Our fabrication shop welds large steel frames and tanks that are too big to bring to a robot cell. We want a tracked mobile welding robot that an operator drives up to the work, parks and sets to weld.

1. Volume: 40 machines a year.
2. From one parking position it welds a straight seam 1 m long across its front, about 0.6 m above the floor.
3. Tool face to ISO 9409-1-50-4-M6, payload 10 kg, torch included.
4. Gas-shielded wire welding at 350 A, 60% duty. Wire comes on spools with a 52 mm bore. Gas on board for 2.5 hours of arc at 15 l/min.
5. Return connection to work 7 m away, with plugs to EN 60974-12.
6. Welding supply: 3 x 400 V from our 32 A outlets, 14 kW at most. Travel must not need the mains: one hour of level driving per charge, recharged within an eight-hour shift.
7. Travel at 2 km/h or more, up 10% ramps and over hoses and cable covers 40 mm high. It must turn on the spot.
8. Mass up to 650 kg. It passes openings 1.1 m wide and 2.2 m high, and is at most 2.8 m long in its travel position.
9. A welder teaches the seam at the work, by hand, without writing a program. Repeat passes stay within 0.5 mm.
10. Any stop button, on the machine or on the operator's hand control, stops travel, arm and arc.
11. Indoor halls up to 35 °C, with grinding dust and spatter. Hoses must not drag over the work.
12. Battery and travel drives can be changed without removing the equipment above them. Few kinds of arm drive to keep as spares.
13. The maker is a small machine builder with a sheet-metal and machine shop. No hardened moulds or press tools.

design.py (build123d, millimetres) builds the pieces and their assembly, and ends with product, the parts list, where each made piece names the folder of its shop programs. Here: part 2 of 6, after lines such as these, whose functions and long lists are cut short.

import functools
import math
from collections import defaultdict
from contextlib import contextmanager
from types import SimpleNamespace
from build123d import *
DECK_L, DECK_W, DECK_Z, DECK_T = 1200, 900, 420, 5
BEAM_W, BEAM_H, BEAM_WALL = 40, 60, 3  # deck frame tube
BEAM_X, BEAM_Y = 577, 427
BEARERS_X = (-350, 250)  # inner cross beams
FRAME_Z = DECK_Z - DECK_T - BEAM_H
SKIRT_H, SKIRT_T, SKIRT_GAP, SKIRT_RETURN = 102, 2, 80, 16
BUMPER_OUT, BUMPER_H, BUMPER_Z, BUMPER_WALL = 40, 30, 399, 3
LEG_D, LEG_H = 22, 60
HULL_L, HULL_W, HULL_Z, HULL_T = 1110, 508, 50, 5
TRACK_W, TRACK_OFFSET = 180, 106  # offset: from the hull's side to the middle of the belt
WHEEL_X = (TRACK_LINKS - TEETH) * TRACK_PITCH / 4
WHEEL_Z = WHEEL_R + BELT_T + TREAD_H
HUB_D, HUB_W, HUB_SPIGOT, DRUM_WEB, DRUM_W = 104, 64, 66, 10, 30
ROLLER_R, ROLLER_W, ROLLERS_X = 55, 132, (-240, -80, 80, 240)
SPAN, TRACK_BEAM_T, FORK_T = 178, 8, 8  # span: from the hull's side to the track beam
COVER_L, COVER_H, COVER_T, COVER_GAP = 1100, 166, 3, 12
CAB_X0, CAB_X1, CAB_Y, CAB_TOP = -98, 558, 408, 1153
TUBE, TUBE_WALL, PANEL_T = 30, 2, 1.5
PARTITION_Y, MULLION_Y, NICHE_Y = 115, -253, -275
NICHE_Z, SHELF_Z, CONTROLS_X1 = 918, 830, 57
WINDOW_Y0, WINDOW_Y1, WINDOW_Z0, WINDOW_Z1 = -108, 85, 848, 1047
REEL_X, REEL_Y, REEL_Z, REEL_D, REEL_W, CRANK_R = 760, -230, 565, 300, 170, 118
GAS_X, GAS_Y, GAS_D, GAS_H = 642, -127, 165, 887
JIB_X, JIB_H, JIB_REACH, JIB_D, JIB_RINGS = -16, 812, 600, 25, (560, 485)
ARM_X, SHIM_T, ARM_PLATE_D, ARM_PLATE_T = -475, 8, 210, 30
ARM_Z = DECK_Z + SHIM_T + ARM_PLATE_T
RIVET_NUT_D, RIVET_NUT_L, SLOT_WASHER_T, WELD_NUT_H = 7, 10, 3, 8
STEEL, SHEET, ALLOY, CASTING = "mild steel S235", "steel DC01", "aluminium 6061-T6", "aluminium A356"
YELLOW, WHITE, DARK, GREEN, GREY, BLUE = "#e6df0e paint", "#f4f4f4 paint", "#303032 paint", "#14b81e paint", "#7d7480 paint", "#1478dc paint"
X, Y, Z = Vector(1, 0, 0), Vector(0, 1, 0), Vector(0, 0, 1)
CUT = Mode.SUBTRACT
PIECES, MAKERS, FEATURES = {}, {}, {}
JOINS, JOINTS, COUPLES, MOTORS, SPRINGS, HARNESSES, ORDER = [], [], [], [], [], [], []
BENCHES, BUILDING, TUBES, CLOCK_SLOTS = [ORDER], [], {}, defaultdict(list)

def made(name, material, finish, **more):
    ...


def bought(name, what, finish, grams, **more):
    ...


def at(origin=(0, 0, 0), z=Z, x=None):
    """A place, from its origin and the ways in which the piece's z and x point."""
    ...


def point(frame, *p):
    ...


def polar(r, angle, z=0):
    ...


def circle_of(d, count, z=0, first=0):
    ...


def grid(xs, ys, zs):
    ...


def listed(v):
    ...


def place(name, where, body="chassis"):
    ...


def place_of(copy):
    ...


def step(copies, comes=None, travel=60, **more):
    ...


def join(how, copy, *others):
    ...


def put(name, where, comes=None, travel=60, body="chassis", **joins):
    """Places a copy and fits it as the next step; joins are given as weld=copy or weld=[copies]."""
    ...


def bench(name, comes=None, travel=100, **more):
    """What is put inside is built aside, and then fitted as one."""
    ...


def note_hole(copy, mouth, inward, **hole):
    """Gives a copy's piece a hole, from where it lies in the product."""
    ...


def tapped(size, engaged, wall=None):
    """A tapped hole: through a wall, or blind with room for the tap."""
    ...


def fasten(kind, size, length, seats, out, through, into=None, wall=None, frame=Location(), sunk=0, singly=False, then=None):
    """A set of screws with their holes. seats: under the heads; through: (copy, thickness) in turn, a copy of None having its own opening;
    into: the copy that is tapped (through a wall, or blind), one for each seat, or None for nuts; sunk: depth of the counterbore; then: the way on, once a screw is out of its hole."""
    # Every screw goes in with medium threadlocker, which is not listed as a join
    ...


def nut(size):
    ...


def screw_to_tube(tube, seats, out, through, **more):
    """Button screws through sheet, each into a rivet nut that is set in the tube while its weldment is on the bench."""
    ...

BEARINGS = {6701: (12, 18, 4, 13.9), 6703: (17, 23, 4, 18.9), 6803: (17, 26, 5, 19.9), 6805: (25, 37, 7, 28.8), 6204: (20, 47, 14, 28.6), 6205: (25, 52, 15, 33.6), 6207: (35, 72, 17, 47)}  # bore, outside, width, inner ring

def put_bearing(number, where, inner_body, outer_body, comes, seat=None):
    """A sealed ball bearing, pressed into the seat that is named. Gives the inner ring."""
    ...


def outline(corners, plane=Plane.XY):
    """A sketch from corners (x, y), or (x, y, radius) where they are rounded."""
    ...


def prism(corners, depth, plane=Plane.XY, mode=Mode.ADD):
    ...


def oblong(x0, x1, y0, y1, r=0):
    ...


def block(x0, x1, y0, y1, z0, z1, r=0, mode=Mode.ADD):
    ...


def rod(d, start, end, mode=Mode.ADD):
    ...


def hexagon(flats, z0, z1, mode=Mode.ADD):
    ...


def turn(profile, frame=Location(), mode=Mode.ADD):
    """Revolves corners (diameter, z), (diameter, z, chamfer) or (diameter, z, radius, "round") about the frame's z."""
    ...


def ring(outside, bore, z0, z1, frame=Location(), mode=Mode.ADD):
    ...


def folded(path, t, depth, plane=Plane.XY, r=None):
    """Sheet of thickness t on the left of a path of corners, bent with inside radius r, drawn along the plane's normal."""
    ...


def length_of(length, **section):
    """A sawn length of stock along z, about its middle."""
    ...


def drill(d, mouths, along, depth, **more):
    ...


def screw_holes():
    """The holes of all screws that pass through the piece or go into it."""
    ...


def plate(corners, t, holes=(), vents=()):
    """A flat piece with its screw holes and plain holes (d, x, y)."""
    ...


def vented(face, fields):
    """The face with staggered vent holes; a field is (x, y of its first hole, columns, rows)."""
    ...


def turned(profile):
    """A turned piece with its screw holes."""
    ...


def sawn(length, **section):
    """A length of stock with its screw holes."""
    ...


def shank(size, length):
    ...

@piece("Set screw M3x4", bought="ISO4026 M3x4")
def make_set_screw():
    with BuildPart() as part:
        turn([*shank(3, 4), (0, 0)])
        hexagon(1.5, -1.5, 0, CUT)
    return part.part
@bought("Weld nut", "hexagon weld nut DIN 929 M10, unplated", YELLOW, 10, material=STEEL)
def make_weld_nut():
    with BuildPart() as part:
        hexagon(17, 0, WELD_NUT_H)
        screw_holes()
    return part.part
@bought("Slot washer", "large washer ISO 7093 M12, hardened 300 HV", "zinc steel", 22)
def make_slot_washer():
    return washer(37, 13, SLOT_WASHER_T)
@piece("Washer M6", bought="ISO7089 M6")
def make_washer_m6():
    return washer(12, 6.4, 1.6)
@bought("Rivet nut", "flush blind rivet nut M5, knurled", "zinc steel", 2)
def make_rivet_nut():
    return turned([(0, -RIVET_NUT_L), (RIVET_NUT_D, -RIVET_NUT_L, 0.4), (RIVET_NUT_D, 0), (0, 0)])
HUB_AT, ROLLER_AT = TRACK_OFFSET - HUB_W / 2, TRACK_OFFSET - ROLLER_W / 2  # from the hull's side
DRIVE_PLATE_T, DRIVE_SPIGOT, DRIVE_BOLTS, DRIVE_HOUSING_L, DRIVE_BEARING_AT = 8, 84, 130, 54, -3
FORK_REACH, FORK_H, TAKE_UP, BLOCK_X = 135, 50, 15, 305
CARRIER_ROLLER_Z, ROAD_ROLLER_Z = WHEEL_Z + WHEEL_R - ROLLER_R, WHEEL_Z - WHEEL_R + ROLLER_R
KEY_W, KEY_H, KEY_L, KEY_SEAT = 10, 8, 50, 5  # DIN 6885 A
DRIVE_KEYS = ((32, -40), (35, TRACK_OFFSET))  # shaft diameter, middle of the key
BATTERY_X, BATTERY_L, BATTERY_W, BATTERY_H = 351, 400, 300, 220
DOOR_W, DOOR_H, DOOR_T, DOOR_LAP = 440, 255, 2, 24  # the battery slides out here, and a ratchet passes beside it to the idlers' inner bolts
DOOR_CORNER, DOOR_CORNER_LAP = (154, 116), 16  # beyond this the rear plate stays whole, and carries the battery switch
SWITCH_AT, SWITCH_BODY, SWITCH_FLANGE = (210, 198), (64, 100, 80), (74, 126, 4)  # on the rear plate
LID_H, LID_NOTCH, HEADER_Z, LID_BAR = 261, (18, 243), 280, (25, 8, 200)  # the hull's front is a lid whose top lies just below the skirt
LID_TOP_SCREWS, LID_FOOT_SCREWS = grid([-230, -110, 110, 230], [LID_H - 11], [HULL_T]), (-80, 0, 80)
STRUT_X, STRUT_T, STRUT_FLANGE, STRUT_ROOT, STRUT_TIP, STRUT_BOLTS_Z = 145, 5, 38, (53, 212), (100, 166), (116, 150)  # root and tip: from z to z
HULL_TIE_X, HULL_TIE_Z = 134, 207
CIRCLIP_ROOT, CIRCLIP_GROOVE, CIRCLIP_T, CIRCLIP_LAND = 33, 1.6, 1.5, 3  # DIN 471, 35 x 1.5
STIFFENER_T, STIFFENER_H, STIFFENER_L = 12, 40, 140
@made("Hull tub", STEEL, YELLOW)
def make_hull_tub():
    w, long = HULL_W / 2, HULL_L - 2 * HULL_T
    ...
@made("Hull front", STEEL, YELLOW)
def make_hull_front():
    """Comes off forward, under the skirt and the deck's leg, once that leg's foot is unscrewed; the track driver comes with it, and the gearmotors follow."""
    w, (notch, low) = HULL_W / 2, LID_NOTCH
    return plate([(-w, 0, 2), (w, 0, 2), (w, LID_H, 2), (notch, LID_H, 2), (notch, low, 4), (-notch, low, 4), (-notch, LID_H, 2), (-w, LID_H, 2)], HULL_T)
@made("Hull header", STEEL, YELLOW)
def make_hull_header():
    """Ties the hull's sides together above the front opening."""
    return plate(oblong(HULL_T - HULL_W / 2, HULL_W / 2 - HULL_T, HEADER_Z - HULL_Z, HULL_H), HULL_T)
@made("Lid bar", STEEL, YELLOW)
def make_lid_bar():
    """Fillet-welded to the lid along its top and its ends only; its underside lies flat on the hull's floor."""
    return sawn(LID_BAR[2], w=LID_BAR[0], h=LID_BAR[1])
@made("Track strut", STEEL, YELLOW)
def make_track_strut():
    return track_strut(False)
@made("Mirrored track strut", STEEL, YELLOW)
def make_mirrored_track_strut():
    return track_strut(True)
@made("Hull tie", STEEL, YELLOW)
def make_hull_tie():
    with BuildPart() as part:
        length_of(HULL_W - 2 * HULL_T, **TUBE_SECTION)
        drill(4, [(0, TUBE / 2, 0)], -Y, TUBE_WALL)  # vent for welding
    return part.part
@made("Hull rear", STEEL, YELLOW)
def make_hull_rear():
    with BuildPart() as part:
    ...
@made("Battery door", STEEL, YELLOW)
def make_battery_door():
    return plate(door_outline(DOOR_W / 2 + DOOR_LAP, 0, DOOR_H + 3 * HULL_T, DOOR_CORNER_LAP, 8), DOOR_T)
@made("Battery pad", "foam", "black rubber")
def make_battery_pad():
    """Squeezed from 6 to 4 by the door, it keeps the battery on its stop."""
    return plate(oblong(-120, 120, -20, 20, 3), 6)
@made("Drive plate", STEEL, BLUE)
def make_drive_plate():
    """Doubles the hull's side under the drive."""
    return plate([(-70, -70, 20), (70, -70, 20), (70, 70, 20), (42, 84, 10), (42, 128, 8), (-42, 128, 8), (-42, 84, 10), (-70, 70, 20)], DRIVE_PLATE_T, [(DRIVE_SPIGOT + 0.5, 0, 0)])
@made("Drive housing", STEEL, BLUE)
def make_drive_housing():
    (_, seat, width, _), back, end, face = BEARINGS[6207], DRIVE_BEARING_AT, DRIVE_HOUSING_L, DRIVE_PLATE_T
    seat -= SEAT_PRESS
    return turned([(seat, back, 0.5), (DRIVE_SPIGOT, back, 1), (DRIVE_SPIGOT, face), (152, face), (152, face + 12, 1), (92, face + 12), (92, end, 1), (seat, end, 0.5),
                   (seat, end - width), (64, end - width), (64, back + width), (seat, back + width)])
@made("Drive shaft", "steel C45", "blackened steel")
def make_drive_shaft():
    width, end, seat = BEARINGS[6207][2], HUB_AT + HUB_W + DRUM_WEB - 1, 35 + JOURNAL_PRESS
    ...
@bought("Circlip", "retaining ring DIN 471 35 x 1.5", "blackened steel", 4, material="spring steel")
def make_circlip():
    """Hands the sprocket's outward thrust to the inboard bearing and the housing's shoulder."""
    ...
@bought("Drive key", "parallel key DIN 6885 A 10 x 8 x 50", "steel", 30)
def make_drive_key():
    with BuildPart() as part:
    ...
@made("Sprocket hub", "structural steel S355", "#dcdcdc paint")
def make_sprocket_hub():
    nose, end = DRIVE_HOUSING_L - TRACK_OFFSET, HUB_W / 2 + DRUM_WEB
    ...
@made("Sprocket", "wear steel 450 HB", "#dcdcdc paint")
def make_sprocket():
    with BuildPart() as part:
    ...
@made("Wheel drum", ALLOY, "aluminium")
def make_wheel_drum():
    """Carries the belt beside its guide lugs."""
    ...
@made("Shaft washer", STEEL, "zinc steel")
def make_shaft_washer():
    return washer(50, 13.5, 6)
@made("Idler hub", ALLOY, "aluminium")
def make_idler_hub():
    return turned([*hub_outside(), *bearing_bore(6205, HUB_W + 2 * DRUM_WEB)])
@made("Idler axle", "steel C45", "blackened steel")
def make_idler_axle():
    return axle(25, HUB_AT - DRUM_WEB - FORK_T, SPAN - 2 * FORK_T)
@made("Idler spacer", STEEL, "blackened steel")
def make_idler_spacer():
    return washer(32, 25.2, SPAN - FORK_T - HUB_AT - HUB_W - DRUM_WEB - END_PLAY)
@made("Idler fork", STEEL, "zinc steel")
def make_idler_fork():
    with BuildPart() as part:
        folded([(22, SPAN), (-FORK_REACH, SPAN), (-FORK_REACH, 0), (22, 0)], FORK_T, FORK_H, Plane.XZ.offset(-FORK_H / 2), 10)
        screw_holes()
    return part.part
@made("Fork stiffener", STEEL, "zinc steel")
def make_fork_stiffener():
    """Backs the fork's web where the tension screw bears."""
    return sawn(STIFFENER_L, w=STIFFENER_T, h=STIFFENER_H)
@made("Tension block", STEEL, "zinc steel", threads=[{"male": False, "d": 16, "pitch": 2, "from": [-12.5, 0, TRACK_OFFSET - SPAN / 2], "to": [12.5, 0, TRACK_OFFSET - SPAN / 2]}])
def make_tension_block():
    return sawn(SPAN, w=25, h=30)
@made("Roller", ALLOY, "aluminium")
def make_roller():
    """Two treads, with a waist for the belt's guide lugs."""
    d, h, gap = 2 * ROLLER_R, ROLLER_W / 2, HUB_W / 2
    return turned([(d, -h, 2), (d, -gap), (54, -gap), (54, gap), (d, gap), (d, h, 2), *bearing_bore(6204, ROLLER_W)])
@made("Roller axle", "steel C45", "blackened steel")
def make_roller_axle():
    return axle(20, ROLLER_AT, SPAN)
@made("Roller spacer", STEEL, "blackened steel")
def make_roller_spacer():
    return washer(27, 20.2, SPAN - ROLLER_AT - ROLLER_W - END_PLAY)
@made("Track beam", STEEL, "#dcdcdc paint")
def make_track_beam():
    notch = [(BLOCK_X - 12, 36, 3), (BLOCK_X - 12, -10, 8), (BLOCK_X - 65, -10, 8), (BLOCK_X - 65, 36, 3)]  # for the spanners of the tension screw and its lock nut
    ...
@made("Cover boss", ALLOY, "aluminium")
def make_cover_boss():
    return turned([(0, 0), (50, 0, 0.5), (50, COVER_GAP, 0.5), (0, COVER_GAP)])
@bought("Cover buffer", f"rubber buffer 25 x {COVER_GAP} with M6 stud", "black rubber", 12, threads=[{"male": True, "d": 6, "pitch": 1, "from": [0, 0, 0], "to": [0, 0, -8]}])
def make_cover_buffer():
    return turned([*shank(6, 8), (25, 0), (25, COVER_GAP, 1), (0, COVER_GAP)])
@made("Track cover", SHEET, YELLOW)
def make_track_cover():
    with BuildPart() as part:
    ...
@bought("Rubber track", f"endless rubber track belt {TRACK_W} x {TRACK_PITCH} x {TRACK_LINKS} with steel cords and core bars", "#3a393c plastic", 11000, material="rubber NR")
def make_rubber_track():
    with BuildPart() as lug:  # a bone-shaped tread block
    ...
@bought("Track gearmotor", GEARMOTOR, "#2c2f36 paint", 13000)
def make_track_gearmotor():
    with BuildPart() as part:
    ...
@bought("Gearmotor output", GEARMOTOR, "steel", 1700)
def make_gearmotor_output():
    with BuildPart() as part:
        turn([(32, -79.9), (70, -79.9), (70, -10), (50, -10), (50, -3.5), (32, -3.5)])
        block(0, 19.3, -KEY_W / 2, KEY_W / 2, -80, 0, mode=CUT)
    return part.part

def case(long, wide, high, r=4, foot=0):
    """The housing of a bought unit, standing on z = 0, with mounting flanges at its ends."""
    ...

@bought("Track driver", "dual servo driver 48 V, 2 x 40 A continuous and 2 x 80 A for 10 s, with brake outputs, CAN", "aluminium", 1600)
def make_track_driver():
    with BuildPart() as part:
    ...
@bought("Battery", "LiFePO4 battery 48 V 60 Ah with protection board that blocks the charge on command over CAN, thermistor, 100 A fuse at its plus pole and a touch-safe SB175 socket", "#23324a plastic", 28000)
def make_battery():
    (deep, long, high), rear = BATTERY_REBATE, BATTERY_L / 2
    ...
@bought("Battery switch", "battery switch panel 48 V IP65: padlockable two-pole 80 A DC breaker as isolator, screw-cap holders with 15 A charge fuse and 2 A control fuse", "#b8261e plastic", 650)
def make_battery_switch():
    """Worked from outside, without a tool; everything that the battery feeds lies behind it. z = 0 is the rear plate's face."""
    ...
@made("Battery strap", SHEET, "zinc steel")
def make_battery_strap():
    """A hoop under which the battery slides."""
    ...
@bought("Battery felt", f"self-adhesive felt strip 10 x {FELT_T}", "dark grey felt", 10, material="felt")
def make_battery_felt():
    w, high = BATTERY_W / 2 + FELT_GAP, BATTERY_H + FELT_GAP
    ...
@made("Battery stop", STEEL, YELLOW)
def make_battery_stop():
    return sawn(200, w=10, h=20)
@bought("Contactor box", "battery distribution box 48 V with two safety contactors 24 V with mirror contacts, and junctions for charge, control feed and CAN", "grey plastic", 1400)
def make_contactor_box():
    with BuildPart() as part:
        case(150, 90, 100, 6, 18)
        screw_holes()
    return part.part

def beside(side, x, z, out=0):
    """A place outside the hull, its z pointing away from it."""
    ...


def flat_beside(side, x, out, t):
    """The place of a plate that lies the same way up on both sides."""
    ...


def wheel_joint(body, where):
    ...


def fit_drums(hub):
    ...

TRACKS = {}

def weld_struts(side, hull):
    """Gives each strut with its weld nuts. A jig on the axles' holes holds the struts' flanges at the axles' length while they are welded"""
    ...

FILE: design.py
def fit_track(name, side, hull, struts):
    out, drive, idler = Y * side, f"{name} sprocket", f"{name} idler"
    front, rear = (functools.partial(beside, side, x, WHEEL_Z) for x in (-WHEEL_X, WHEEL_X))
    wheels, ties = [], []
    for k, (x, z) in enumerate([*((x, ROAD_ROLLER_Z) for x in ROLLERS_X), (0, CARRIER_ROLLER_Z)], 1):
        body, here = f"{name} roller {k}", functools.partial(beside, side, x, z)
        ties.append((put("Roller axle", here(), out), here))
        fasten("Bolt", 10, 25, [(0, 0, -HULL_T)], -Z, [(hull, HULL_T)], ties[-1][0], frame=here())
        with bench(body, out, 160):
            roller = put("Roller", here(TRACK_OFFSET), body=body)
            put_bearing(6204, here(ROLLER_AT), "chassis", body, -out, roller)
            put_bearing(6204, here(ROLLER_AT + ROLLER_W - BEARINGS[6204][2]), "chassis", body, out, roller)
        put("Roller spacer", here(ROLLER_AT + ROLLER_W), out)
        wheel_joint(body, here(TRACK_OFFSET))
        wheels.append((body, roller))
    here = functools.partial(beside, side, BLOCK_X, WHEEL_Z)
    with bench(f"{name} tensioner", Z, 240):
        stop = put("Tension block", here(SPAN / 2))
        note_hole(stop, point(here(TRACK_OFFSET), -12.5, 0, 0), X, **tapped(16, 25, 25))
        with bench(f"{name} tension screw", -X, 70):
            PIECES["Bolt M16x70"] = {"bought": "ISO4017 M16x70"}
            put("Bolt M16x70", at(point(rear(TRACK_OFFSET), -FORK_REACH - 70, 0, 0), -X))
            put(nut(16), at(point(here(TRACK_OFFSET), -12.5, 0, 0), -X), X, 80)
    fasten("Bolt", 10, 25, [(0, 0, -HULL_T)], -Z, [(hull, HULL_T)], stop, frame=here())
    ties.append((stop, here))

    doubler = put("Drive plate", flat_beside(side, -WHEEL_X, 0, DRIVE_PLATE_T), out)
    fasten("Button screw", 8, 20, grid([-WHEEL_X - 24, 24 - WHEEL_X], [side * (HULL_W / 2 + DRIVE_PLATE_T)], [WHEEL_Z + 108]), out, [(doubler, DRIVE_PLATE_T), (hull, HULL_T)])
    with bench(f"{name} drive shaft", out, 120):
        housing = put("Drive housing", front())
        shaft = put("Drive shaft", front(), out, 160, drive, press=put_bearing(6207, front(DRIVE_BEARING_AT), drive, "chassis", -out, housing))
        put("Circlip", front(DRIVE_BEARING_AT - CIRCLIP_T), -out, 80, drive, snap=shaft)
        join("press", shaft, put_bearing(6207, front(DRIVE_HOUSING_L - BEARINGS[6207][2]), drive, "chassis", out, housing))
        for d, z in DRIVE_KEYS:
            put("Drive key", front(z) * Pos(d / 2 - KEY_SEAT, 0), X, body=drive)
    motor, output = place("Track gearmotor", front(-HULL_T)), place("Gearmotor output", front(-HULL_T), drive)
    step([motor, output], path=[listed(out * -75), listed(X * -520)])
    fasten("Cap screw", 10, 40, circle_of(DRIVE_BOLTS, 4, DRIVE_PLATE_T + 12, 45), Z, [(housing, 12), (doubler, DRIVE_PLATE_T), (hull, HULL_T)], motor, frame=front())
    with bench(drive, out, 140):
        hub = put("Sprocket hub", front(TRACK_OFFSET), body=drive)
        put("Sprocket", front(TRACK_OFFSET), out, body=drive, weld=hub)
        drum = fit_drums(hub)
    end = HUB_AT + HUB_W + DRUM_WEB
    put("Shaft washer", front(end), out, body=drive)
    fasten("Bolt", 12, 30, [(0, 0, 6)], Z, [(None, 7)], shaft, frame=front(end))
    wheel_joint(drive, front(TRACK_OFFSET))
    MOTORS.append({"joint": drive, "by": [motor, output], "rated": 200, "peak": 500, "speed": 360, "brake": True})

    # The fork slides in its slots to tension the belt, and is then bolted fast; it is listed as fixed
    with bench(f"{name} idler fork", X, 260):
        fork = put("Idler fork", rear())
        put("Fork stiffener", rear(SPAN / 2) * Pos(FORK_T + STIFFENER_T / 2 - FORK_REACH, 0), X, 160, weld=fork)
        with bench(f"{name} idler axle", X, 160):
            pin = put("Idler axle", rear(FORK_T))
            with bench(idler, out, 140):
                hub = put("Idler hub", rear(TRACK_OFFSET), body=idler)
                put_bearing(6205, rear(HUB_AT - DRUM_WEB), "chassis", idler, -out, hub)
                put_bearing(6205, rear(end - BEARINGS[6205][2]), "chassis", idler, out, hub)
                wheels.append((idler, fit_drums(hub)))
            put("Idler spacer", rear(end), out)
    wheel_joint(idler, rear(TRACK_OFFSET))
    put("Slot washer", rear(-HULL_T - SLOT_WASHER_T), -out)
    fasten("Bolt", 12, 40, [(0, 0, -HULL_T - SLOT_WASHER_T)], -Z, [(None, SLOT_WASHER_T + HULL_T), (fork, FORK_T)], pin, frame=rear())
    belt = place("Rubber track", at((0, side * (HULL_W / 2 + TRACK_OFFSET), WHEEL_Z), out, X))
    step([belt], in_place="wound")  # the endless belt is slipped on from the side, with the idler slack and its outer drum off
    COUPLES.extend({"follows": body, "drive": drive, "between": [wheel, drum], "belt": belt} for body, wheel in wheels)
    beam = put("Track beam", flat_beside(side, 0, SPAN, TRACK_BEAM_T), out)
    face = SPAN + TRACK_BEAM_T
    for tie, here in ties:
        fasten("Bolt", 10, 25, [(0, 0, face)], Z, [(beam, TRACK_BEAM_T)], tie, frame=here())
    for strut, nuts in struts:
        fasten("Bolt", 10, 25, [place_of(n).position + out * (STRUT_T + TRACK_BEAM_T) for n in nuts], out, [(beam, TRACK_BEAM_T), (strut, STRUT_T)], nuts, WELD_NUT_H)
    put("Slot washer", rear(face), out)
    fasten("Bolt", 12, 40, [(0, 0, face + SLOT_WASHER_T)], Z, [(None, SLOT_WASHER_T + TRACK_BEAM_T), (fork, FORK_T)], pin, frame=rear())
    for x in (-305, 395):
        note_hole(beam, beside(side, x, WHEEL_Z + 22 * (x < 0), face).position, -out, **tapped(6, 8, TRACK_BEAM_T))
        put("Cover buffer", beside(side, x, WHEEL_Z + 22 * (x < 0), face), out)
    boss = put("Cover boss", beside(side, 0, WHEEL_Z, face), out)
    cover = put("Track cover", beside(side, 0, WHEEL_Z, face + COVER_GAP), out)
    fasten("Button screw", 5, 20, circle_of(34, 6, COVER_T), Z, [(cover, COVER_T), (boss, COVER_GAP)], beam, TRACK_BEAM_T, place_of(cover))
    TRACKS[name] = SimpleNamespace(side=side, motor=motor, drum=drum, drive=drive)


FLOOR_Z, CONTACTOR_X, DRIVER_Z, DRIVER_SCREWS_Z = HULL_Z + HULL_T, 10, 150, (71, 215)


def fit_carrier():
    hull = put("Hull tub", Pos(0, 0, HULL_Z))
    nose = at((HULL_T - HULL_L / 2, 0, HULL_Z), -X, -Y)
    header = put("Hull header", nose * Pos(0, 0, -HULL_T), -X, weld=hull)
    rear = put("Hull rear", at((HULL_L / 2 - HULL_T, 0, HULL_Z), X, Y), X, weld=hull)
    put("Battery stop", at((BATTERY_X - BATTERY_L / 2 - 5, 0, FLOOR_Z + 10), Y), Z, 320, weld=hull)
    for x in (-HULL_TIE_X, HULL_TIE_X):
        put("Hull tie", at((x, 0, HULL_TIE_Z), Y), Z, 200, weld=hull)
    struts = {side: weld_struts(side, hull) for side in (-1, 1)}
    fit_track("left", -1, hull, struts[-1])
    fit_track("right", 1, hull, struts[1])
    with bench("front lid", -X, 80):
        front = put("Hull front", nose)
        bar = put("Lid bar", at((nose.position.X + LID_BAR[0] / 2, 0, FLOOR_Z + LID_BAR[1] / 2), Y), X, weld=front)
        driver = put("Track driver", at((nose.position.X, 0, DRIVER_Z), X, Y), X)
        fasten("Button screw", 5, 12, grid([-HULL_L / 2], [-45, 45], DRIVER_SCREWS_Z), -X, [(front, HULL_T)], driver)
    fasten("Button screw", 6, 12, LID_TOP_SCREWS, Z, [(front, HULL_T)], header, HULL_T, nose)
    fasten("Sunk screw", 6, 12, grid([nose.position.X + 15], LID_FOOT_SCREWS, [HULL_Z]), -Z, [(hull, HULL_T)], bar, LID_BAR[1])
    for k, x in enumerate((BATTERY_X - 165, BATTERY_X + 60), 1):
        with bench(f"battery strap {k}", Z, 320):
            strap = put("Battery strap", Pos(x, 0, FLOOR_Z))
            put("Battery felt", place_of(strap), X, 40, glue=strap)
        fasten("Cap screw", 5, 8, grid([x], [-BATTERY_W / 2 - 23, BATTERY_W / 2 + 23], [FLOOR_Z + 2]), Z, [(strap, 2)], hull, HULL_T)
    put("Battery", Pos(BATTERY_X, 0, FLOOR_Z), X, BATTERY_L + 20)
    box = put("Contactor box", at((CONTACTOR_X, 0, FLOOR_Z), Z, Y), Z, 320)
    fasten("Cap screw", 5, 8, grid([CONTACTOR_X], [-85, 85], [FLOOR_Z + 3]), Z, [(box, 3)], hull, HULL_T)
    switch = put("Battery switch", place_of(rear) * Pos(*SWITCH_AT, HULL_T), X, 120)
    fasten("Button screw", 5, 10, grid([-26, 26], [-57, 57], [SWITCH_FLANGE[2]]), Z, [(switch, SWITCH_FLANGE[2])], rear, HULL_T, place_of(switch))
    wire_hull()
    with bench("battery door", X, 40):
        door = put("Battery door", place_of(rear) * Pos(0, 0, HULL_T))
        put("Battery pad", place_of(door) * at((0, 60, 0), -Z), -X, glue=door)
    side = (DOOR_W + DOOR_LAP) / 2
    seats = [*grid([-side, side], [30, 115], [DOOR_T]), *grid([-side, DOOR_CORNER[0] + DOOR_CORNER_LAP / 2], [240], [DOOR_T])]
    fasten("Button screw", 5, 8, seats, Z, [(door, DOOR_T)], rear, HULL_T, place_of(door))


# ---------------------------------------------------------------- deck

HATCH = (-52, 88, -70, 86)  # cable way from the cabinet to the hull
PAD_T, PAD_W, LUG_T, LUG_H = 20, 240, 12, 50
# The arm's two cables rise through wells under its base, from a gland plate to a plug plate; each has its well (d, x, y), gland, diameter and plug's columns
ARM_CABLES = {"motor": ((44, 38, 0), 25, 15, 12), "signal": ((26, 5, 34), 16, 7, 3)}
WELLS, WELL_LID_T, WELL_LID_SCREWS = [well for well, *_ in ARM_CABLES.values()], 2, ((8, -16), (66, 0), (34, 42), (-16, 44))
WELL_LID = [(2, -26, 4), (58, -26, 4), (72, -8, 4), (72, 10, 4), (40, 52, 4), (-23, 52, 4), (-23, 24, 4)]
CROSS_BEAMS_X, SPLASH_T, SPLASH_LAP = (*BEARERS_X, CAB_X0 + TUBE / 2), 2, 12
BEAM_Z, BEAM_SECTION = FRAME_Z + BEAM_H / 2, dict(w=BEAM_W, h=BEAM_H, wall=BEAM_WALL, r=5)
SKIRT_X, SKIRT_Y, SKIRT_Z = BEAM_X + BEAM_W / 2, BEAM_Y + BEAM_W / 2, DECK_Z - DECK_T - SKIRT_H / 2
SIDE_SKIRT_SCREWS, END_SKIRT_SCREWS = (110, 335, 560), (74, 222, 360)


@made("Deck plate", STEEL, YELLOW)
def make_deck_plate():
    with BuildPart() as part:
        block(-DECK_L / 2, DECK_L / 2, -DECK_W / 2, DECK_W / 2, -DECK_T, 0, 2)
        block(*HATCH, -DECK_T, 0, 20, CUT)
        for d, x, y in WELLS:
            drill(d, [(ARM_X + x, y, 0)], -Z, DECK_T)
        screw_holes()
    return part.part


@bought("Hatch edging", "edge protection profile for 5 mm plate", "black rubber", 40, material="rubber EPDM")
def make_hatch_edging():
    grown = lambda by: (HATCH[0] - by, HATCH[1] + by, HATCH[2] - by, HATCH[3] + by)
    with BuildPart() as part:
        block(*grown(5), -DECK_T - 2, 2, 25)
        block(*grown(6), -DECK_T, 0, mode=CUT)
        block(*HATCH, -DECK_T, 0, 20)
        block(*grown(-2), -DECK_T - 2, 2, 18, CUT)
    return part.part


@made("Side beam", STEEL, YELLOW)
def make_side_beam():
    return sawn(2 * BEAM_X + BEAM_W, **BEAM_SECTION)


@made("End beam", STEEL, YELLOW)
def make_end_beam():
    return sawn(2 * BEAM_Y - BEAM_W, **BEAM_SECTION)


@made("Cross beam", STEEL, YELLOW)
def make_cross_beam():
    with BuildPart() as part:
        length_of(2 * BEAM_Y - BEAM_W, **BEAM_SECTION)
        drill(5, [(BEAM_W / 2, 0, 0)], -X, BEAM_WALL)  # vent for welding
    return part.part


@made("Arm pad", STEEL, YELLOW)
def make_arm_pad():
    return plate(oblong(BEAM_W / 2 - BEAM_X - ARM_X, BEARERS_X[0] - BEAM_W / 2 - ARM_X, -PAD_W / 2, PAD_W / 2), PAD_T, WELLS)


@made("Splash guard", SHEET, YELLOW)
def make_splash_guard():
    """Hangs from the deck between its beams and laps over the hull's side, so that the tracks throw nothing into the hull."""
    end, gap = BEAM_X - BEAM_W / 2 - 0.5, BEAM_W / 2 + 0.5
    notches = [corner for x in sorted(CROSS_BEAMS_X) for corner in ((x - gap, 0), (x - gap, -BEAM_H, 4), (x + gap, -BEAM_H, 4), (x + gap, 0))]
    return plate([(-end, 0), *notches, (end, 0), (end, -BEAM_H - SPLASH_LAP, 4), (-end, -BEAM_H - SPLASH_LAP, 4)][::-1], SPLASH_T)


@made("Deck lug", STEEL, YELLOW)
def make_deck_lug():
    return plate(oblong(-32, 32, -LUG_H / 2, LUG_H / 2, 4), LUG_T)


@made("Deck leg", STEEL, YELLOW)
def make_deck_leg():
    return sawn(LEG_H, d=LEG_D)


@bought("Leg foot", "rubber foot 28 x 16 with M8 stud", "black rubber", 22, threads=[{"male": True, "d": 8, "pitch": 1.25, "from": [0, 0, 0], "to": [0, 0, -12]}])
def make_leg_foot():
    return turned([*shank(8, 12), (28, 0), (24, 16, 1), (0, 16)])


@made("Side skirt", SHEET, YELLOW)
def make_side_skirt():
    """Turns the corner of the deck."""
    with BuildPart() as part:
        folded([(SKIRT_GAP / 2, 0), (SKIRT_X + 1, 0), (SKIRT_X + 1, -SKIRT_RETURN)], SKIRT_T, SKIRT_H, Plane.XY.offset(-SKIRT_H / 2), 1)
        screw_holes()
    return part.part


@made("End skirt", SHEET, YELLOW)
def make_end_skirt():
    return plate(oblong(SKIRT_GAP / 2, SKIRT_Y - SKIRT_RETURN - 1, -SKIRT_H / 2, SKIRT_H / 2), SKIRT_T + 1)


def bumper_section(inset=0):
    """A hollow D; x stands out from the skirt."""
    r = BUMPER_H / 2 - inset
    return [(inset, -r), *[(round(BUMPER_OUT - BUMPER_H / 2 + p.X, 2), round(p.Y, 2)) for p in (polar(r, a) for a in range(-90, 91, 15))], (inset, r)]


def bumper(length, mitres):
    """An extruded strip along z; mitres: the ends (-1, 1) that meet another strip at a corner."""
    with BuildPart() as part:
        start, reach = Plane.XY.offset(-length / 2 - BUMPER_OUT - 1), length + 2 * BUMPER_OUT + 2
        prism(bumper_section(), reach, start)
        prism(bumper_section(BUMPER_WALL), reach, start, CUT)
        for end in (-1, 1):
            split(bisect_by=Plane((0, 0, end * length / 2), z_dir=(-(end in mitres), 0, end)), keep=Keep.BOTTOM)
    return part.part


FRONT_BUMPER, SIDE_BUMPER = (2 * (SKIRT_Y + SKIRT_T), (-1, 1)), (DECK_L, (-1,))


@made("Front bumper", "rubber EPDM", "#4a484c plastic")
def make_front_bumper():
    return bumper(*FRONT_BUMPER)


@made("Side bumper", "rubber EPDM", "#4a484c plastic")
def make_side_bumper():
    return bumper(*SIDE_BUMPER)


@made("Arm shim", ALLOY, YELLOW)
def make_arm_shim():
    with BuildPart() as part:
        ring(ARM_PLATE_D + 2, 0, 0, SHIM_T)
        for d, x, y in WELLS:
            drill(d, [(x, y, SHIM_T)], -Z, SHIM_T)
        screw_holes()
    return part.part


def plug_window(columns):
    """The panel cut-out of a two-row Micro-Fit 3.0 receptacle."""
    return 3 * columns + 1.2, 7.2


@made("Plug plate", "stainless steel 304", "stainless steel")
def make_plug_plate():
    with BuildPart() as part:
        prism(WELL_LID, WELL_LID_T)
        for (_, x, y), _, _, columns in ARM_CABLES.values():
            with Locations(at((x, y, 0), Z, Y)):
                Box(*plug_window(columns), 2 * WELL_LID_T, mode=CUT)
        screw_holes()
    return part.part


@made("Gland plate", "stainless steel 304", "stainless steel")
def make_gland_plate():
    return plate(WELL_LID, WELL_LID_T, [(thread + 0.3, x, y) for (_, x, y), thread, _, _ in ARM_CABLES.values()])


STUDS = {}

def fit_deck():
    with bench("deck", Z, 120):
        deck = put("Deck plate", Pos(0, 0, DECK_Z))
        sides = [put("Side beam", at((0, s * BEAM_Y, BEAM_Z), X * s, Y * s), -Z, weld=deck) for s in (-1, 1)]
        ends = [put("End beam", at((s * BEAM_X, 0, BEAM_Z), Y * -s, X * s), -Z, 80, weld=[deck, *sides]) for s in (-1, 1)]
        bearers = [put("Cross beam", at((x, 0, BEAM_Z), Y), -Z, 80, weld=[deck, *sides]) for x in CROSS_BEAMS_X]
        pad = put("Arm pad", Pos(ARM_X, 0, DECK_Z - DECK_T - PAD_T), -Z, 80, weld=[deck, ends[0], bearers[0]])
        for s in (-1, 1):
            put("Splash guard", at((0, s * (HULL_W / 2 + SPLASH_T) + SPLASH_T / 2, DECK_Z - DECK_T), -Y, X), -Z, 80, weld=deck)
        STUDS["deck"], STUDS["arm"] = (put("Earth stud", Pos(x, y, DECK_Z), Z, weld=deck) for x, y in ((125, 60), (ARM_X + 105, 125)))
        TUBES.update(dict.fromkeys(sides + ends, (BENCHES[-1], BEAM_WALL)))
        # The lugs are tacked on while bolted to the hull, so that they lie on its walls
        lugs = [put("Deck lug", beside(s, x, FRAME_Z - LUG_H / 2, -HULL_T - LUG_T), -Z, weld=beam) for x, beam in zip(BEARERS_X, bearers) for s in (-1, 1)]
        legs = [put("Deck leg", at(place_of(beam).position - Z * (BEAM_H + LEG_H) / 2, -Z), -Z, weld=beam) for beam in sides + ends]
        platform = put("Rear platform", Pos(DECK_L / 2, 0, DECK_Z), Z, weld=deck)
        put("Reel post", Pos(REEL_X, REEL_POST_Y, (PLATFORM_Z + REEL_Z + REEL_POST / 2) / 2), Z, weld=platform)
        put("Foot ring", Pos(GAS_X, GAS_Y, PLATFORM_Z), Z, weld=platform)
        for leg in legs:
            note_hole(leg, point(place_of(leg), 0, 0, LEG_H / 2), Z, **tapped(8, 12))
            put("Leg foot", place_of(leg) * Pos(0, 0, LEG_H / 2), -Z)
        shim = put("Arm shim", Pos(ARM_X, 0, DECK_Z), Z)
        top = put("Arm plate", Pos(ARM_X, 0, DECK_Z + SHIM_T), Z)
        fasten("Cap screw", 10, 50, circle_of(130, 6, 19, 30), Z, [(top, 19), (shim, SHIM_T), (deck, DECK_T)], pad, PAD_T, place_of(top), ARM_PLATE_T - 19)
        with bench("gland plate", -Z, 30):
            lid = put("Gland plate", place_of(pad) * Pos(0, 0, -WELL_LID_T))
            for kind, ((_, x, y), thread, _, _) in ARM_CABLES.items():
                put(f"Arm {kind} gland", place_of(lid) * at((x, y, 0), -Z), -Z)
                put(f"Lock nut M{thread}", place_of(lid) * Pos(x, y, WELL_LID_T), Z)
        fasten("Cap screw", 4, 12, [(x, y, 0) for x, y in WELL_LID_SCREWS], -Z, [(lid, WELL_LID_T)], pad, frame=place_of(lid))
        with bench("plug plate", Z):
            plugs = put("Plug plate", Pos(ARM_X, 0, ARM_Z))
        fasten("Cap screw", 4, 12, [(x, y, WELL_LID_T) for x, y in WELL_LID_SCREWS], Z, [(plugs, WELL_LID_T)], top, frame=place_of(plugs))
        start_arm_cables(plugs, bearers[2])
    for lug in lugs:
        fasten("Bolt", 10, 20, grid([-16, 16], [0], [LUG_T + HULL_T]), Z, [("Hull tub-1", HULL_T)], lug, LUG_T, place_of(lug))
    skirts = {}
    for s, beam in zip((-1, 1), sides):
        for end in (-1, 1):
            skirts[s, end] = put("Side skirt", at((0, s * SKIRT_Y, SKIRT_Z), Z * s * end, X * end), Y * s)
            screw_to_tube(beam, [point(place_of(skirts[s, end]), x, SKIRT_T, 0) for x in SIDE_SKIRT_SCREWS], Y * s, [(skirts[s, end], SKIRT_T)])
    for end, beam in zip((-1, 1), ends):
        for s in (-1, 1):
            skirt = put("End skirt", at((end * SKIRT_X, 0, SKIRT_Z), X * end, Y * s), -Z if end > 0 else -X, 20)
            screw_to_tube(beam, [point(place_of(skirt), x, 0, SKIRT_T + 1) for x in END_SKIRT_SCREWS], X * end, [(skirt, SKIRT_T + 1)])
    for y in TOW_CLAMPS_Y:
        foot = put("Clamp plate", at((DECK_L / 2, y, MAINS_Z), X, Y), X, weld="End skirt-3")
        clamp = put("Cable clamp", place_of(foot) * Pos(0, 0, TOW_PLATE_T), X)
        fasten("Cap screw", 6, 25, grid([0], TOW_SCREWS, [26]), Z, [(clamp, 26 - TOW_NUT_H)], foot, TOW_NUT_H, place_of(foot), TOW_PLATE_T + TOW_CLAMP[2] - 26)
    put("Front bumper", at((-DECK_L / 2, 0, BUMPER_Z), Y, -X), -X, glue=["End skirt-1", "End skirt-2"])
    for s in (-1, 1):
        put("Side bumper", at((0, s * (SKIRT_Y + SKIRT_T), BUMPER_Z), X, Y * s), Y * s, glue=[skirts[s, -1], skirts[s, 1]])


# ---------------------------------------------------------------- cabinet

TUBE_SECTION = dict(w=TUBE, h=TUBE, wall=TUBE_WALL, r=4)
POST_X0, POST_X1, POST_Y = CAB_X0 + TUBE / 2, CAB_X1 - TUBE / 2, CAB_Y - TUBE / 2
SILL_Z, EAVES_Z, NICHE_RAIL_Z = DECK_Z + TUBE / 2, CAB_TOP - TUBE / 2, NICHE_Z - TUBE / 2
CAB_MIDDLE_X, CAB_MIDDLE_Z, RAIL_L = (CAB_X0 + CAB_X1) / 2, (DECK_Z + CAB_TOP) / 2, CAB_X1 - CAB_X0 - 2 * TUBE
ROOF_Z, FRONT_X, REAR_X = CAB_TOP + PANEL_T, CAB_X0 - PANEL_T, CAB_X1 + PANEL_T
STRAPS_Z, PLATFORM_Z = (740, 1040), DECK_Z + 8
RAIL_SCREWS, INNER_RAIL_SCREWS, FRONT_SCREWS = (-40, 230, 500), (90, 230, 500), (-355, -135, -90, 232, 274, 360)
JIB_PAD_T, JIB_FOOT, JIB_FOOT_T = 8, 114, 8
POST_SCREWS, FEEDER_SCREWS = (575, 735), (765, 979)
CLEAT_W, CLEAT_T, SHELF_LIP = 20, 10, 25


@made("Corner post", STEEL, YELLOW)
def make_corner_post():
    return sawn(CAB_TOP - DECK_Z, **TUBE_SECTION)


@made("Cross sill", STEEL, YELLOW)
def make_cross_sill():
    return sawn(2 * (CAB_Y - TUBE), **TUBE_SECTION)


@made("Mullion", STEEL, YELLOW)
def make_mullion():
    return sawn(CAB_TOP - DECK_Z - 2 * TUBE, **TUBE_SECTION)


@made("Strap rail", STEEL, YELLOW)
def make_strap_rail():
    return sawn(PARTITION_Y + POST_Y - TUBE, **TUBE_SECTION)


@made("Side sill", STEEL, YELLOW)
def make_side_sill():
    return sawn(RAIL_L, **TUBE_SECTION)


@made("Eaves rail", STEEL, YELLOW)
def make_eaves_rail():
    return sawn(RAIL_L, **TUBE_SECTION)


@made("Niche rail", STEEL, YELLOW)
def make_niche_rail():
    return sawn(RAIL_L, **TUBE_SECTION)


@made("Shelf rail", STEEL, YELLOW)
def make_shelf_rail():
    return sawn(RAIL_L, **TUBE_SECTION)


@made("Shelf cleat", STEEL, YELLOW)
def make_shelf_cleat():
    return sawn(TUBE - 8, w=CLEAT_W, h=CLEAT_T)


@made("Roof rail", STEEL, YELLOW)
def make_roof_rail():
    return sawn(RAIL_L, **TUBE_SECTION)


@made("Jib pad", STEEL, YELLOW)
def make_jib_pad():
    return plate(oblong(CAB_X0 + TUBE - JIB_X, 60, NICHE_Y + TUBE / 2, PARTITION_Y - TUBE / 2), JIB_PAD_T)


# Each wall as seen from outside: x to the right, y up
WALLS = {"front": at((CAB_X0, 0, 0), -X, -Y), "left": at((0, -CAB_Y, 0), -Y, X), "rear": at((CAB_X1, 0, 0), X, Y), "right": at((0, CAB_Y, 0), Y, -X), "roof": at((0, 0, CAB_TOP))}
PANEL_FOOT, PANEL_SPLIT = DECK_Z + 1, 5 - PARTITION_Y
# Panel: wall, its edges there, its screws
PANELS = {
    "Upper front panel": ("front", (-CAB_Y, PANEL_SPLIT - 1, SHELF_Z + 1, CAB_TOP), [*grid(FRONT_SCREWS[:2], [EAVES_Z], [0]), *grid([-POST_Y, -120], [SHELF_Z + 18], [0])]),
    "Lower front panel": ("front", (-CAB_Y, PANEL_SPLIT - 1, PANEL_FOOT, SHELF_Z - 1), [*grid(FRONT_SCREWS[:2], [SILL_Z], [0]), *grid([-POST_Y, -120], [SHELF_Z - 14], [0])]),
    "Window panel": ("front", (PANEL_SPLIT + 1, -MULLION_Y - 1, PANEL_FOOT, CAB_TOP), grid(FRONT_SCREWS[2:4], [SILL_Z, EAVES_Z], [0])),
    "Feeder panel": ("front", (1 - MULLION_Y, CAB_Y, PANEL_FOOT, CAB_TOP), [*grid(FRONT_SCREWS[4:], [SILL_Z, EAVES_Z], [0]), *grid([7 - MULLION_Y, POST_Y], FEEDER_SCREWS, [0])]),
    "Control panel": ("left", (FRONT_X, CONTROLS_X1, NICHE_RAIL_Z + 0.5, CAB_TOP), grid([-40, 30], [NICHE_RAIL_Z + 7, EAVES_Z], [0])),
    "Left panel": ("left", (FRONT_X, REAR_X, PANEL_FOOT, NICHE_RAIL_Z - 0.5), [*grid(RAIL_SCREWS, [SILL_Z, NICHE_RAIL_Z - 7], [0]), *grid([POST_X0, POST_X1], POST_SCREWS, [0])]),
    "Right panel": ("right", (-REAR_X, -FRONT_X, PANEL_FOOT, CAB_TOP), [*grid([-x for x in RAIL_SCREWS], [SILL_Z, EAVES_Z], [0]), *grid([-POST_X0, -POST_X1], POST_SCREWS, [0])]),
    "Rear panel": ("rear", (-CAB_Y, CAB_Y, PLATFORM_Z + 1, CAB_TOP), [*grid([FRONT_SCREWS[k] for k in (0, 3, 5)], [SILL_Z, EAVES_Z], [0]), *grid([POST_Y], FEEDER_SCREWS, [0]),
                                                                     Vector(PARTITION_Y + 7, FEEDER_SCREWS[1])]),
    "Roof": ("roof", (FRONT_X, REAR_X, -CAB_Y - PANEL_T, CAB_Y + PANEL_T), grid(RAIL_SCREWS, [-POST_Y, POST_Y], [0])),
}
BUTTONS, STOP_AT, GAUGE_AT = [*((19, 1098 - 31 * k) for k in range(5)), (-45, 970)], (-45, 1008), (-42, 1075)
SERVICE_PLATE, HOOD = (112, 242, WINDOW_Z0, WINDOW_Z1), (-40, 185, 468, 608)
FEEDER_Y, FEEDER_Z, FEEDER_PORT = -310, 872, (285, 365, 800, 880)
GAS_PORT, RETURN_AT, BEACON_PORT, PANEL_EARTH = (0, 970), (-320, 800), (2, -322), (10, 680)
BREAKERS_Y, BREAKERS_Z, BREAKERS_SIZE, TERMINALS_Y, MAINS_OUT = 165, 835, (310, 230, 90), 45, 32  # the box on the rear wall, and its gland's distance from that wall
# What leaves through the box's back, each by a gland of its own: height, thread, diameter of the cable
OUTLETS = {"source": (832, 20, 12), "controller": (865, 16, 8), "charger": (896, 16, 8), "earth": (927, 16, 10)}
TERMINAL_WINDOW = (TERMINALS_Y - 20, TERMINALS_Y + 20, OUTLETS["source"][0] - 20, OUTLETS["earth"][0] + 16)


def panel(name, vents=(), windows=(), holes=()):
    """A wall sheet about its middle; vents, windows and holes (d, x, y) are placed on its wall."""
    x0, x1, y0, y1 = PANELS[name][1]
    cx, cy = (x0 + x1) / 2, (y0 + y1) / 2
    with BuildPart() as part:
        extrude(vented(outline(oblong(x0 - cx, x1 - cx, y0 - cy, y1 - cy)), [(x - cx, y - cy, *count) for x, y, *count in vents]), PANEL_T, dir=Z)
        for left, right, low, high in windows:
            block(left - cx, right - cx, low - cy, high - cy, 0, PANEL_T, 3, CUT)
        for d, x, y in holes:
            drill(d, [(x - cx, y - cy, PANEL_T)], -Z, PANEL_T)
        screw_holes()
    return part.part


def inside(edges, by):
    return edges[0] + by, edges[1] - by, edges[2] + by, edges[3] - by


def centred(edges):
    return (edges[0] - edges[1]) / 2, (edges[1] - edges[0]) / 2, (edges[2] - edges[3]) / 2, (edges[3] - edges[2]) / 2


def on_wall(wall, edges, out=0):
    return WALLS[wall] * Pos((edges[0] + edges[1]) / 2, (edges[2] + edges[3]) / 2, out)


WINDOW = (-WINDOW_Y1, -WINDOW_Y0, WINDOW_Z0, WINDOW_Z1)


@made("Upper front panel", SHEET, YELLOW)
def make_upper_front_panel():
    return panel("Upper front panel")


@made("Lower front panel", SHEET, YELLOW)
def make_lower_front_panel():
    return panel("Lower front panel")


@made("Window panel", SHEET, YELLOW)
def make_window_panel():
    return panel("Window panel", windows=[inside(WINDOW, 10), inside(SERVICE_PLATE, 18), inside(HOOD, 12)])


@made("Feeder panel", SHEET, YELLOW)
def make_feeder_panel():
    return panel("Feeder panel", windows=[FEEDER_PORT])


@made("Control panel", SHEET, YELLOW)
def make_control_panel():
    return panel("Control panel", holes=[*((19.3, *b) for b in BUTTONS), (22.3, *STOP_AT), (22.3, *GAUGE_AT)])


@made("Left panel", SHEET, YELLOW)
def make_left_panel():
    return panel("Left panel", vents=[(-70, 454, 38, 31)])


@made("Right panel", SHEET, YELLOW)
def make_right_panel():
    return panel("Right panel", vents=[(-482, 560, 24, 10), (-482, 880, 24, 6)])


@made("Rear panel", SHEET, YELLOW)
def make_rear_panel():
    return panel("Rear panel", windows=[TERMINAL_WINDOW], holes=[(20, *GAS_PORT), (25.3, *RETURN_AT)])


@made("Roof", SHEET, YELLOW)
def make_roof():
    return panel("Roof", vents=[(-62, 136, 37, 18), (54, -234, 30, 24)], holes=[(26, *BEACON_PORT)])


@made("Port plate", SHEET, YELLOW)
def make_port_plate():
    """Carries the grommet of the beacon's lead."""
    return plate(oblong(-24, 24, -24, 24, 2), PANEL_T, [(20, 0, 0)])


@made("Window frame", SHEET, YELLOW)
def make_window_frame():
    with BuildPart() as part:
        block(*centred(WINDOW), 0, PANEL_T, 4)
        block(*inside(centred(WINDOW), 10), 0, PANEL_T, 3, CUT)
        screw_holes()
    return part.part


@made("Window pane", "PC", "clear")
def make_window_pane():
    return plate(oblong(*inside(centred(WINDOW), -3), 4), 2)


@made("Service plate", SHEET, "#585858 paint")
def make_service_plate():
    return plate(oblong(*centred(SERVICE_PLATE), 3), PANEL_T)


HOOD_DEPTH, HOOD_FLANGE = 48, 16


@made("Cable hood", SHEET, YELLOW)
def make_cable_hood():
    """Gives the welding leads room to bend."""
    left, right, low, high = centred(HOOD)
    with BuildPart() as part:
        folded([(low - HOOD_FLANGE, 0), (low, 0), (low, HOOD_DEPTH), (high, HOOD_DEPTH), (high, 0), (high + HOOD_FLANGE, 0)], PANEL_T, right - left, Plane.YZ.offset(left))
        screw_holes()
    return part.part


@made("Hood end", SHEET, YELLOW)
def make_hood_end():
    _, _, low, high = centred(HOOD)
    return plate([(low, 0), (high, 0), (high, HOOD_DEPTH, 2), (low, HOOD_DEPTH, 2)], PANEL_T)


NICHE_DEPTH, NICHE_H = CAB_Y + NICHE_Y - TUBE / 2, CAB_TOP - NICHE_Z - 3
NICHE_X0, NICHE_X1 = CONTROLS_X1, CAB_X1 - TUBE - PANEL_T  # between the shelf's end walls
NICHE_X, NICHE_HALF = (NICHE_X0 + NICHE_X1) / 2, (NICHE_X1 - NICHE_X0) / 2 - 0.5


@made("Niche end", SHEET, YELLOW)
def make_niche_end():
    """Stitch-welded into the frame at each end of the open shelf, which it shuts off from the cabinet."""
    front, rail, back, eaves, foot = -CAB_Y, TUBE - CAB_Y, NICHE_Y - TUBE / 2, CAB_TOP - TUBE, NICHE_Z - 20
    return plate([(front, NICHE_Z), (rail, NICHE_Z), (rail, foot), (back, foot), (back, CAB_TOP - 1), (rail, CAB_TOP - 1), (rail, eaves), (front, eaves)], PANEL_T)


@made("Niche floor", SHEET, YELLOW)
def make_niche_floor():
    return plate(oblong(-NICHE_HALF, NICHE_HALF, 0, NICHE_DEPTH - 3), PANEL_T)


@made("Niche back", SHEET, YELLOW)
def make_niche_back():
    """The vented back of the open shelf, with a flange under its floor. The radio receiver covers the port through which it is plugged."""
    port = RECEIVER_X - NICHE_X
    with BuildPart() as part:
        extrude(vented(outline(oblong(-NICHE_HALF, NICHE_HALF, 10, NICHE_H)), [(-222, 80, 28, 10), (-30, 24, 16, 4)]), PANEL_T, dir=Z)
        folded([(0, 20), (0, 0), (10, 0)], PANEL_T, 2 * NICHE_HALF, Plane.YZ.offset(-NICHE_HALF))
        block(port - 55, port + 55, 18, 50, 0, PANEL_T, mode=CUT)
        screw_holes()
    return part.part


@made("Upper shelf", SHEET, YELLOW)
def make_upper_shelf():
    """Its outer edge is turned up and needs no rail, so that the arm controller lifts out under it."""
    edge = POST_Y - PARTITION_Y + 13
    with BuildPart() as part:
        folded([(-13, 0), (edge, 0), (edge, SHELF_LIP)], 2, RAIL_L - 2, Plane.YZ.offset(1 - RAIL_L / 2))
        screw_holes()
    return part.part


SWITCHBOARD = (70, 520, SHELF_Z - 26, CAB_TOP - 4)
BOARD_WALL = at((0, PARTITION_Y - TUBE / 2, 0), -Y, X)
DIN_RAIL_X, DIN_RAIL_Z, DIN_RAIL_L, DIN_RAIL_SCREWS = 400, 1060, 230, (-100, 100)
DIN_UNITS = {"Converter": (312, 40), "Safety relay": (363, 55), "Vehicle controller": (450, 110)}  # middle, width
DRIP_HOOD_L, DRIP_HOOD_OUT, DRIP_HOOD_UP = 240, 120, 69  # from the rail


@made("Switchboard plate", "galvanised steel DX51D", "zinc steel")
def make_switchboard_plate():
    return plate(oblong(*centred(SWITCHBOARD), 3), 2)


@made("Drip hood", "galvanised steel DX51D", "zinc steel")
def make_drip_hood():
    """Keeps what falls through the roof's vents off the control gear."""
    with BuildPart() as part:
        folded([(DRIP_HOOD_UP - 22, 0), (DRIP_HOOD_UP, 0), (DRIP_HOOD_UP, DRIP_HOOD_OUT), (DRIP_HOOD_UP - 45, DRIP_HOOD_OUT)], 1, DRIP_HOOD_L, Plane.YZ.offset(-DRIP_HOOD_L / 2))
        screw_holes()
    return part.part


@bought("DIN rail", "top-hat rail EN 60715 35 x 7.5", "zinc steel", 75)
def make_din_rail():
    half = [(13.5, 0), (13.5, 6.5), (17.5, 6.5), (17.5, 7.5), (12.5, 7.5), (12.5, 1)]
    with BuildPart() as part:
        prism([*half, *((-y, z) for y, z in half[::-1])], DIN_RAIL_L, Plane.YZ.offset(-DIN_RAIL_L / 2))
        screw_holes()
    return part.part


def din_unit(name):
    """A housing that snaps over the lips of the 35 mm rail."""
    wide = DIN_UNITS[name][1]
    half = [(17.6, 7.5), (17.6, 6.45), (16.9, 6.45), (17.6, 3), (45, 3), (45, 72), (24, 72), (24, 90)]
    with BuildPart() as part:
        prism([*half, *((-y, z) for y, z in half[::-1])], wide, Plane.YZ.offset(-wide / 2))
    return part.part


@bought("Converter", "DC-DC converter 48 V to 24 V 60 W for DIN rail", "grey plastic", 220)
def make_converter():
    return din_unit("Converter")


@bought("Safety relay", "two-channel safety relay 24 V with monitored reset and six safety contacts for DIN rail", "#f0c000 plastic", 260)
def make_safety_relay():
    return din_unit("Safety relay")


@bought("Vehicle controller", "compact PLC 24 V 5 W with two CAN ports and RS-485 for DIN rail", "white plastic", 380)
def make_vehicle_controller():
    return din_unit("Vehicle controller")


BREAKER_BOX = "wall distribution box IP65, 10 modules, 3 x 400 V: lockable 40 A main switch, 30 mA earth-leakage breaker type B, 20 A three-pole and two 10 A breakers, earth bar"
MAINS_ENTRY = Vector(TERMINALS_Y - BREAKERS_Y, -BREAKERS_SIZE[1] / 2, MAINS_OUT)
BOX_BACK, TERMINAL_COVER, TERMINAL_COVER_T = 10, (-153, -38, -113, 113), 3
INCOMING_ROOM, OUTGOING_ROOM = (-141, -50, -105, -34), (-141, -50, -26, 109)  # the incoming terminals, which stay live, are walled off
BOX_GLANDS = {key: at((MAINS_ENTRY.X, z - BREAKERS_Z, 0), -Z) for key, (z, _, _) in OUTLETS.items()}
BOX_THREADS = [{"male": False, "d": d, "pitch": 1.5, "from": listed(mouth), "to": listed(mouth + inward * 10)}
               for d, mouth, inward in [(25, MAINS_ENTRY, Y), *((OUTLETS[key][1], where.position, Z) for key, where in BOX_GLANDS.items())]]


@bought("Breaker box", BREAKER_BOX, "white plastic", 2600, threads=BOX_THREADS)
def make_breaker_box():
    """On the outside of the rear wall: the main switch is in the open, the breakers lie under a flap and the terminals under a cover. Its back is closed."""
    face = BREAKERS_SIZE[2]
    with BuildPart() as part:
        case(*BREAKERS_SIZE, 8)
        block(-34, 148, 0, 76, face, face + 14, 6)  # flap
        block(37, 77, -8, 0, face + 10, face + 14)
        block(60, 124, -84, -20, face, face + 6, 6)  # main switch
        rod(48, (92, -52, face), (92, -52, face + 14))
        block(86, 98, -80, -24, face + 14, face + 30, 3)
        for room in (INCOMING_ROOM, OUTGOING_ROOM):
            block(*room, BOX_BACK, face, 4, CUT)
        for thread in BOX_THREADS:
            rod(thread["d"], thread["from"], thread["to"], CUT)
        screw_holes()
    return part.part


@bought("Terminal cover", "screw-on terminal cover of the distribution box, with foamed-in gasket", "white plastic", 95, material="PC V0")
def make_terminal_cover():
    return plate(oblong(*TERMINAL_COVER, 6), TERMINAL_COVER_T)


SOURCE_X, SOURCE_Y, SOURCE_SIZE = 310, -228, (390, 280, 430)
CONTROLLER_X, CONTROLLER_Y, CONTROLLER_SIZE = 302, 235, (410, 280, 370)
CHARGER_X, CHARGER_Y, CHARGER_SIZE = 286, 270, (280, 200, 120)


def louvred(size):
    long, wide, high = size
    case(long, wide, high, 6, 18)
    with Locations(grid([0], [-wide / 2, wide / 2], [high * k / 10 for k in range(2, 9)])):
        Box(0.6 * long, 4, high / 25, mode=CUT)


@bought("Welding source", "inverter MAG welding source 350 A, 3 x 400 V 13 kVA, with fieldbus, thermal cut-out and a two-channel stop input that cuts the inverter and detects shorts", "#b8261e paint", 40000)
def make_welding_source():
    """It is set from the pendant, over its fieldbus."""
    with BuildPart() as part:
        louvred(SOURCE_SIZE)
        front = -SOURCE_SIZE[0] / 2
        block(front - 3, front, -20, 120, 320, 410)
        for y in (15, 85):
            rod(26, (front, y, 345), (front - 16, y, 345))
        screw_holes()
    return part.part


@bought("Arm controller", "robot controller 230 V with six 200 V servo amplifiers, 24 V supply, safe pendant link, safety-rated joint and space limits, and a two-channel stop input that cuts amplifiers and brake supply", "#d8d8d4 paint", 20000)
def make_arm_controller():
    with BuildPart() as part:
        louvred(CONTROLLER_SIZE)
        rod(44, (-CONTROLLER_SIZE[0] / 2, 90, 310), (-CONTROLLER_SIZE[0] / 2 - 18, 90, 310))
        screw_holes()
    return part.part


@bought("Charger", "LiFePO4 charger 230 V to 48 V 12 A", "#7c7c7c paint", 4200)
def make_charger():
    with BuildPart() as part:
        louvred(CHARGER_SIZE)
        screw_holes()
    return part.part


def panel_thread(d, length, pitch=1):
    return [{"male": True, "d": d, "pitch": pitch, "from": [0, 0, 0], "to": [0, 0, -length]}]


def lock_nut(d):
    with BuildPart() as part:
        hexagon(d + 4, 0, 4)
        Hole(d / 2)
    return part.part


for nut_d, nut_pitch in ((16, 1.5), (19, 1), (22, 1), (25, 1.5)):
    bought(f"Lock nut M{nut_d}", f"panel lock nut M{nut_d} x {nut_pitch}", "chrome", 6,
           threads=[{"male": False, "d": nut_d, "pitch": nut_pitch, "from": [0, 0, 0], "to": [0, 0, 4]}])(functools.partial(lock_nut, nut_d))


BUTTON_PROFILE = [(0, -30), (17, -30), (17, -14), (19, -14), (19, 0), (23, 0), (23, 5, 1), (16, 5), (16, 9, 1), (0, 9)]


@bought("Push button", "metal push button 19 mm, 24 V 2 A, with socket", "chrome", 22, threads=panel_thread(19, 14))
def make_push_button():
    return turned(BUTTON_PROFILE)


@bought("Power switch", "latching metal push switch 19 mm, 60 V 3 A, with socket", "chrome", 24, threads=panel_thread(19, 14))
def make_power_switch():
    return turned(BUTTON_PROFILE)


@bought("Stop button", "emergency stop button 22 mm, two break contacts, 24 V 3 A, twist to release, with socket", "#e01418 plastic", 35, threads=panel_thread(22, 14))
def make_stop_button():
    return turned([(0, -32), (20, -32), (20, -14), (22, -14), (22, 0), (28, 0), (28, 5), (16, 5), (16, 11), (28, 11), (28, 20, 3), (0, 21)])


@bought("Battery gauge", "battery gauge with display, 24 V, RS-485, for a 22 mm hole", "#10241c plastic", 30, threads=panel_thread(22, 14))
def make_battery_gauge():
    with BuildPart() as part:
        turn([(0, -26), (20, -26), (20, -14), (22, -14), (22, 0), (0, 0)])
        block(-28, 22, -15, 15, 0, 5, 2)
        block(-23, 17, -10, 10, 4, 5, mode=CUT)
    return part.part


def gland(thread, cable):
    with BuildPart() as part:
        hexagon(thread + 7, 0, 6)
        turn([(0, -10), (thread, -10), (thread, 8), (thread + 6, 8), (thread + 6, thread + 3, 4), (0, thread + 3)])
        Hole(cable / 2 + 0.1)
    return part.part


@bought("Mains gland", "cable gland M25 x 1.5 with strain relief", "black plastic", 24, threads=panel_thread(25, 10, 1.5))
def make_mains_gland():
    return gland(25, MAINS_D)


@bought("Source gland", "cable gland M20 x 1.5 with strain relief", "black plastic", 14, threads=panel_thread(20, 10, 1.5))
def make_source_gland():
    return gland(*OUTLETS["source"][1:])


@bought("Supply gland", "cable gland M16 x 1.5 with strain relief", "black plastic", 9, threads=panel_thread(16, 10, 1.5))
def make_supply_gland():
    return gland(*OUTLETS["controller"][1:])


@bought("Earth gland", "cable gland M16 x 1.5 with strain relief and a seal for three wires", "black plastic", 9, threads=panel_thread(16, 10, 1.5))
def make_earth_gland():
    return gland(*OUTLETS["earth"][1:])


@bought("Arm motor gland", "EMC cable gland M25 x 1.5, nickel-plated brass", "chrome", 60, threads=panel_thread(25, 10, 1.5))
def make_arm_motor_gland():
    return gland(*ARM_CABLES["motor"][1:3])


@bought("Arm signal gland", "EMC cable gland M16 x 1.5, nickel-plated brass", "chrome", 28, threads=panel_thread(16, 10, 1.5))
def make_arm_signal_gland():
    return gland(*ARM_CABLES["signal"][1:3])


MAINS_D, TOW_CLAMP, TOW_PLATE_T, TOW_NUT_H, TOW_SCREWS = 15, (30, 42, 33), 3, 9.5, (-13, 13)  # DIN 3015-1, group 2


@bought("Clamp plate", "weld plate for a clamp DIN 3015-1 group 2, with two M6 nuts", YELLOW, 36, material=STEEL)
def make_clamp_plate():
    with BuildPart() as part:
        case(*TOW_CLAMP[:2], TOW_PLATE_T, 2)
        for y in TOW_SCREWS:
            rod(11.8, (0, y, 0), (0, y, TOW_NUT_H))
        screw_holes()
    return part.part


@bought("Cable clamp", f"ribbed clamp DIN 3015-1 group 2 for {MAINS_D} mm, a pair of shells", "black plastic", 20)
def make_cable_clamp():
    """Two of these tow the trailing cable."""
    long, _, high = TOW_CLAMP
    with BuildPart() as part:
        case(*TOW_CLAMP, 3)
        rod(MAINS_D, (-long, 0, high / 2), (long, 0, high / 2), CUT)
        for y in TOW_SCREWS:
            rod(12, (0, y, 0), (0, y, TOW_NUT_H - TOW_PLATE_T), CUT)
        screw_holes()
    return part.part
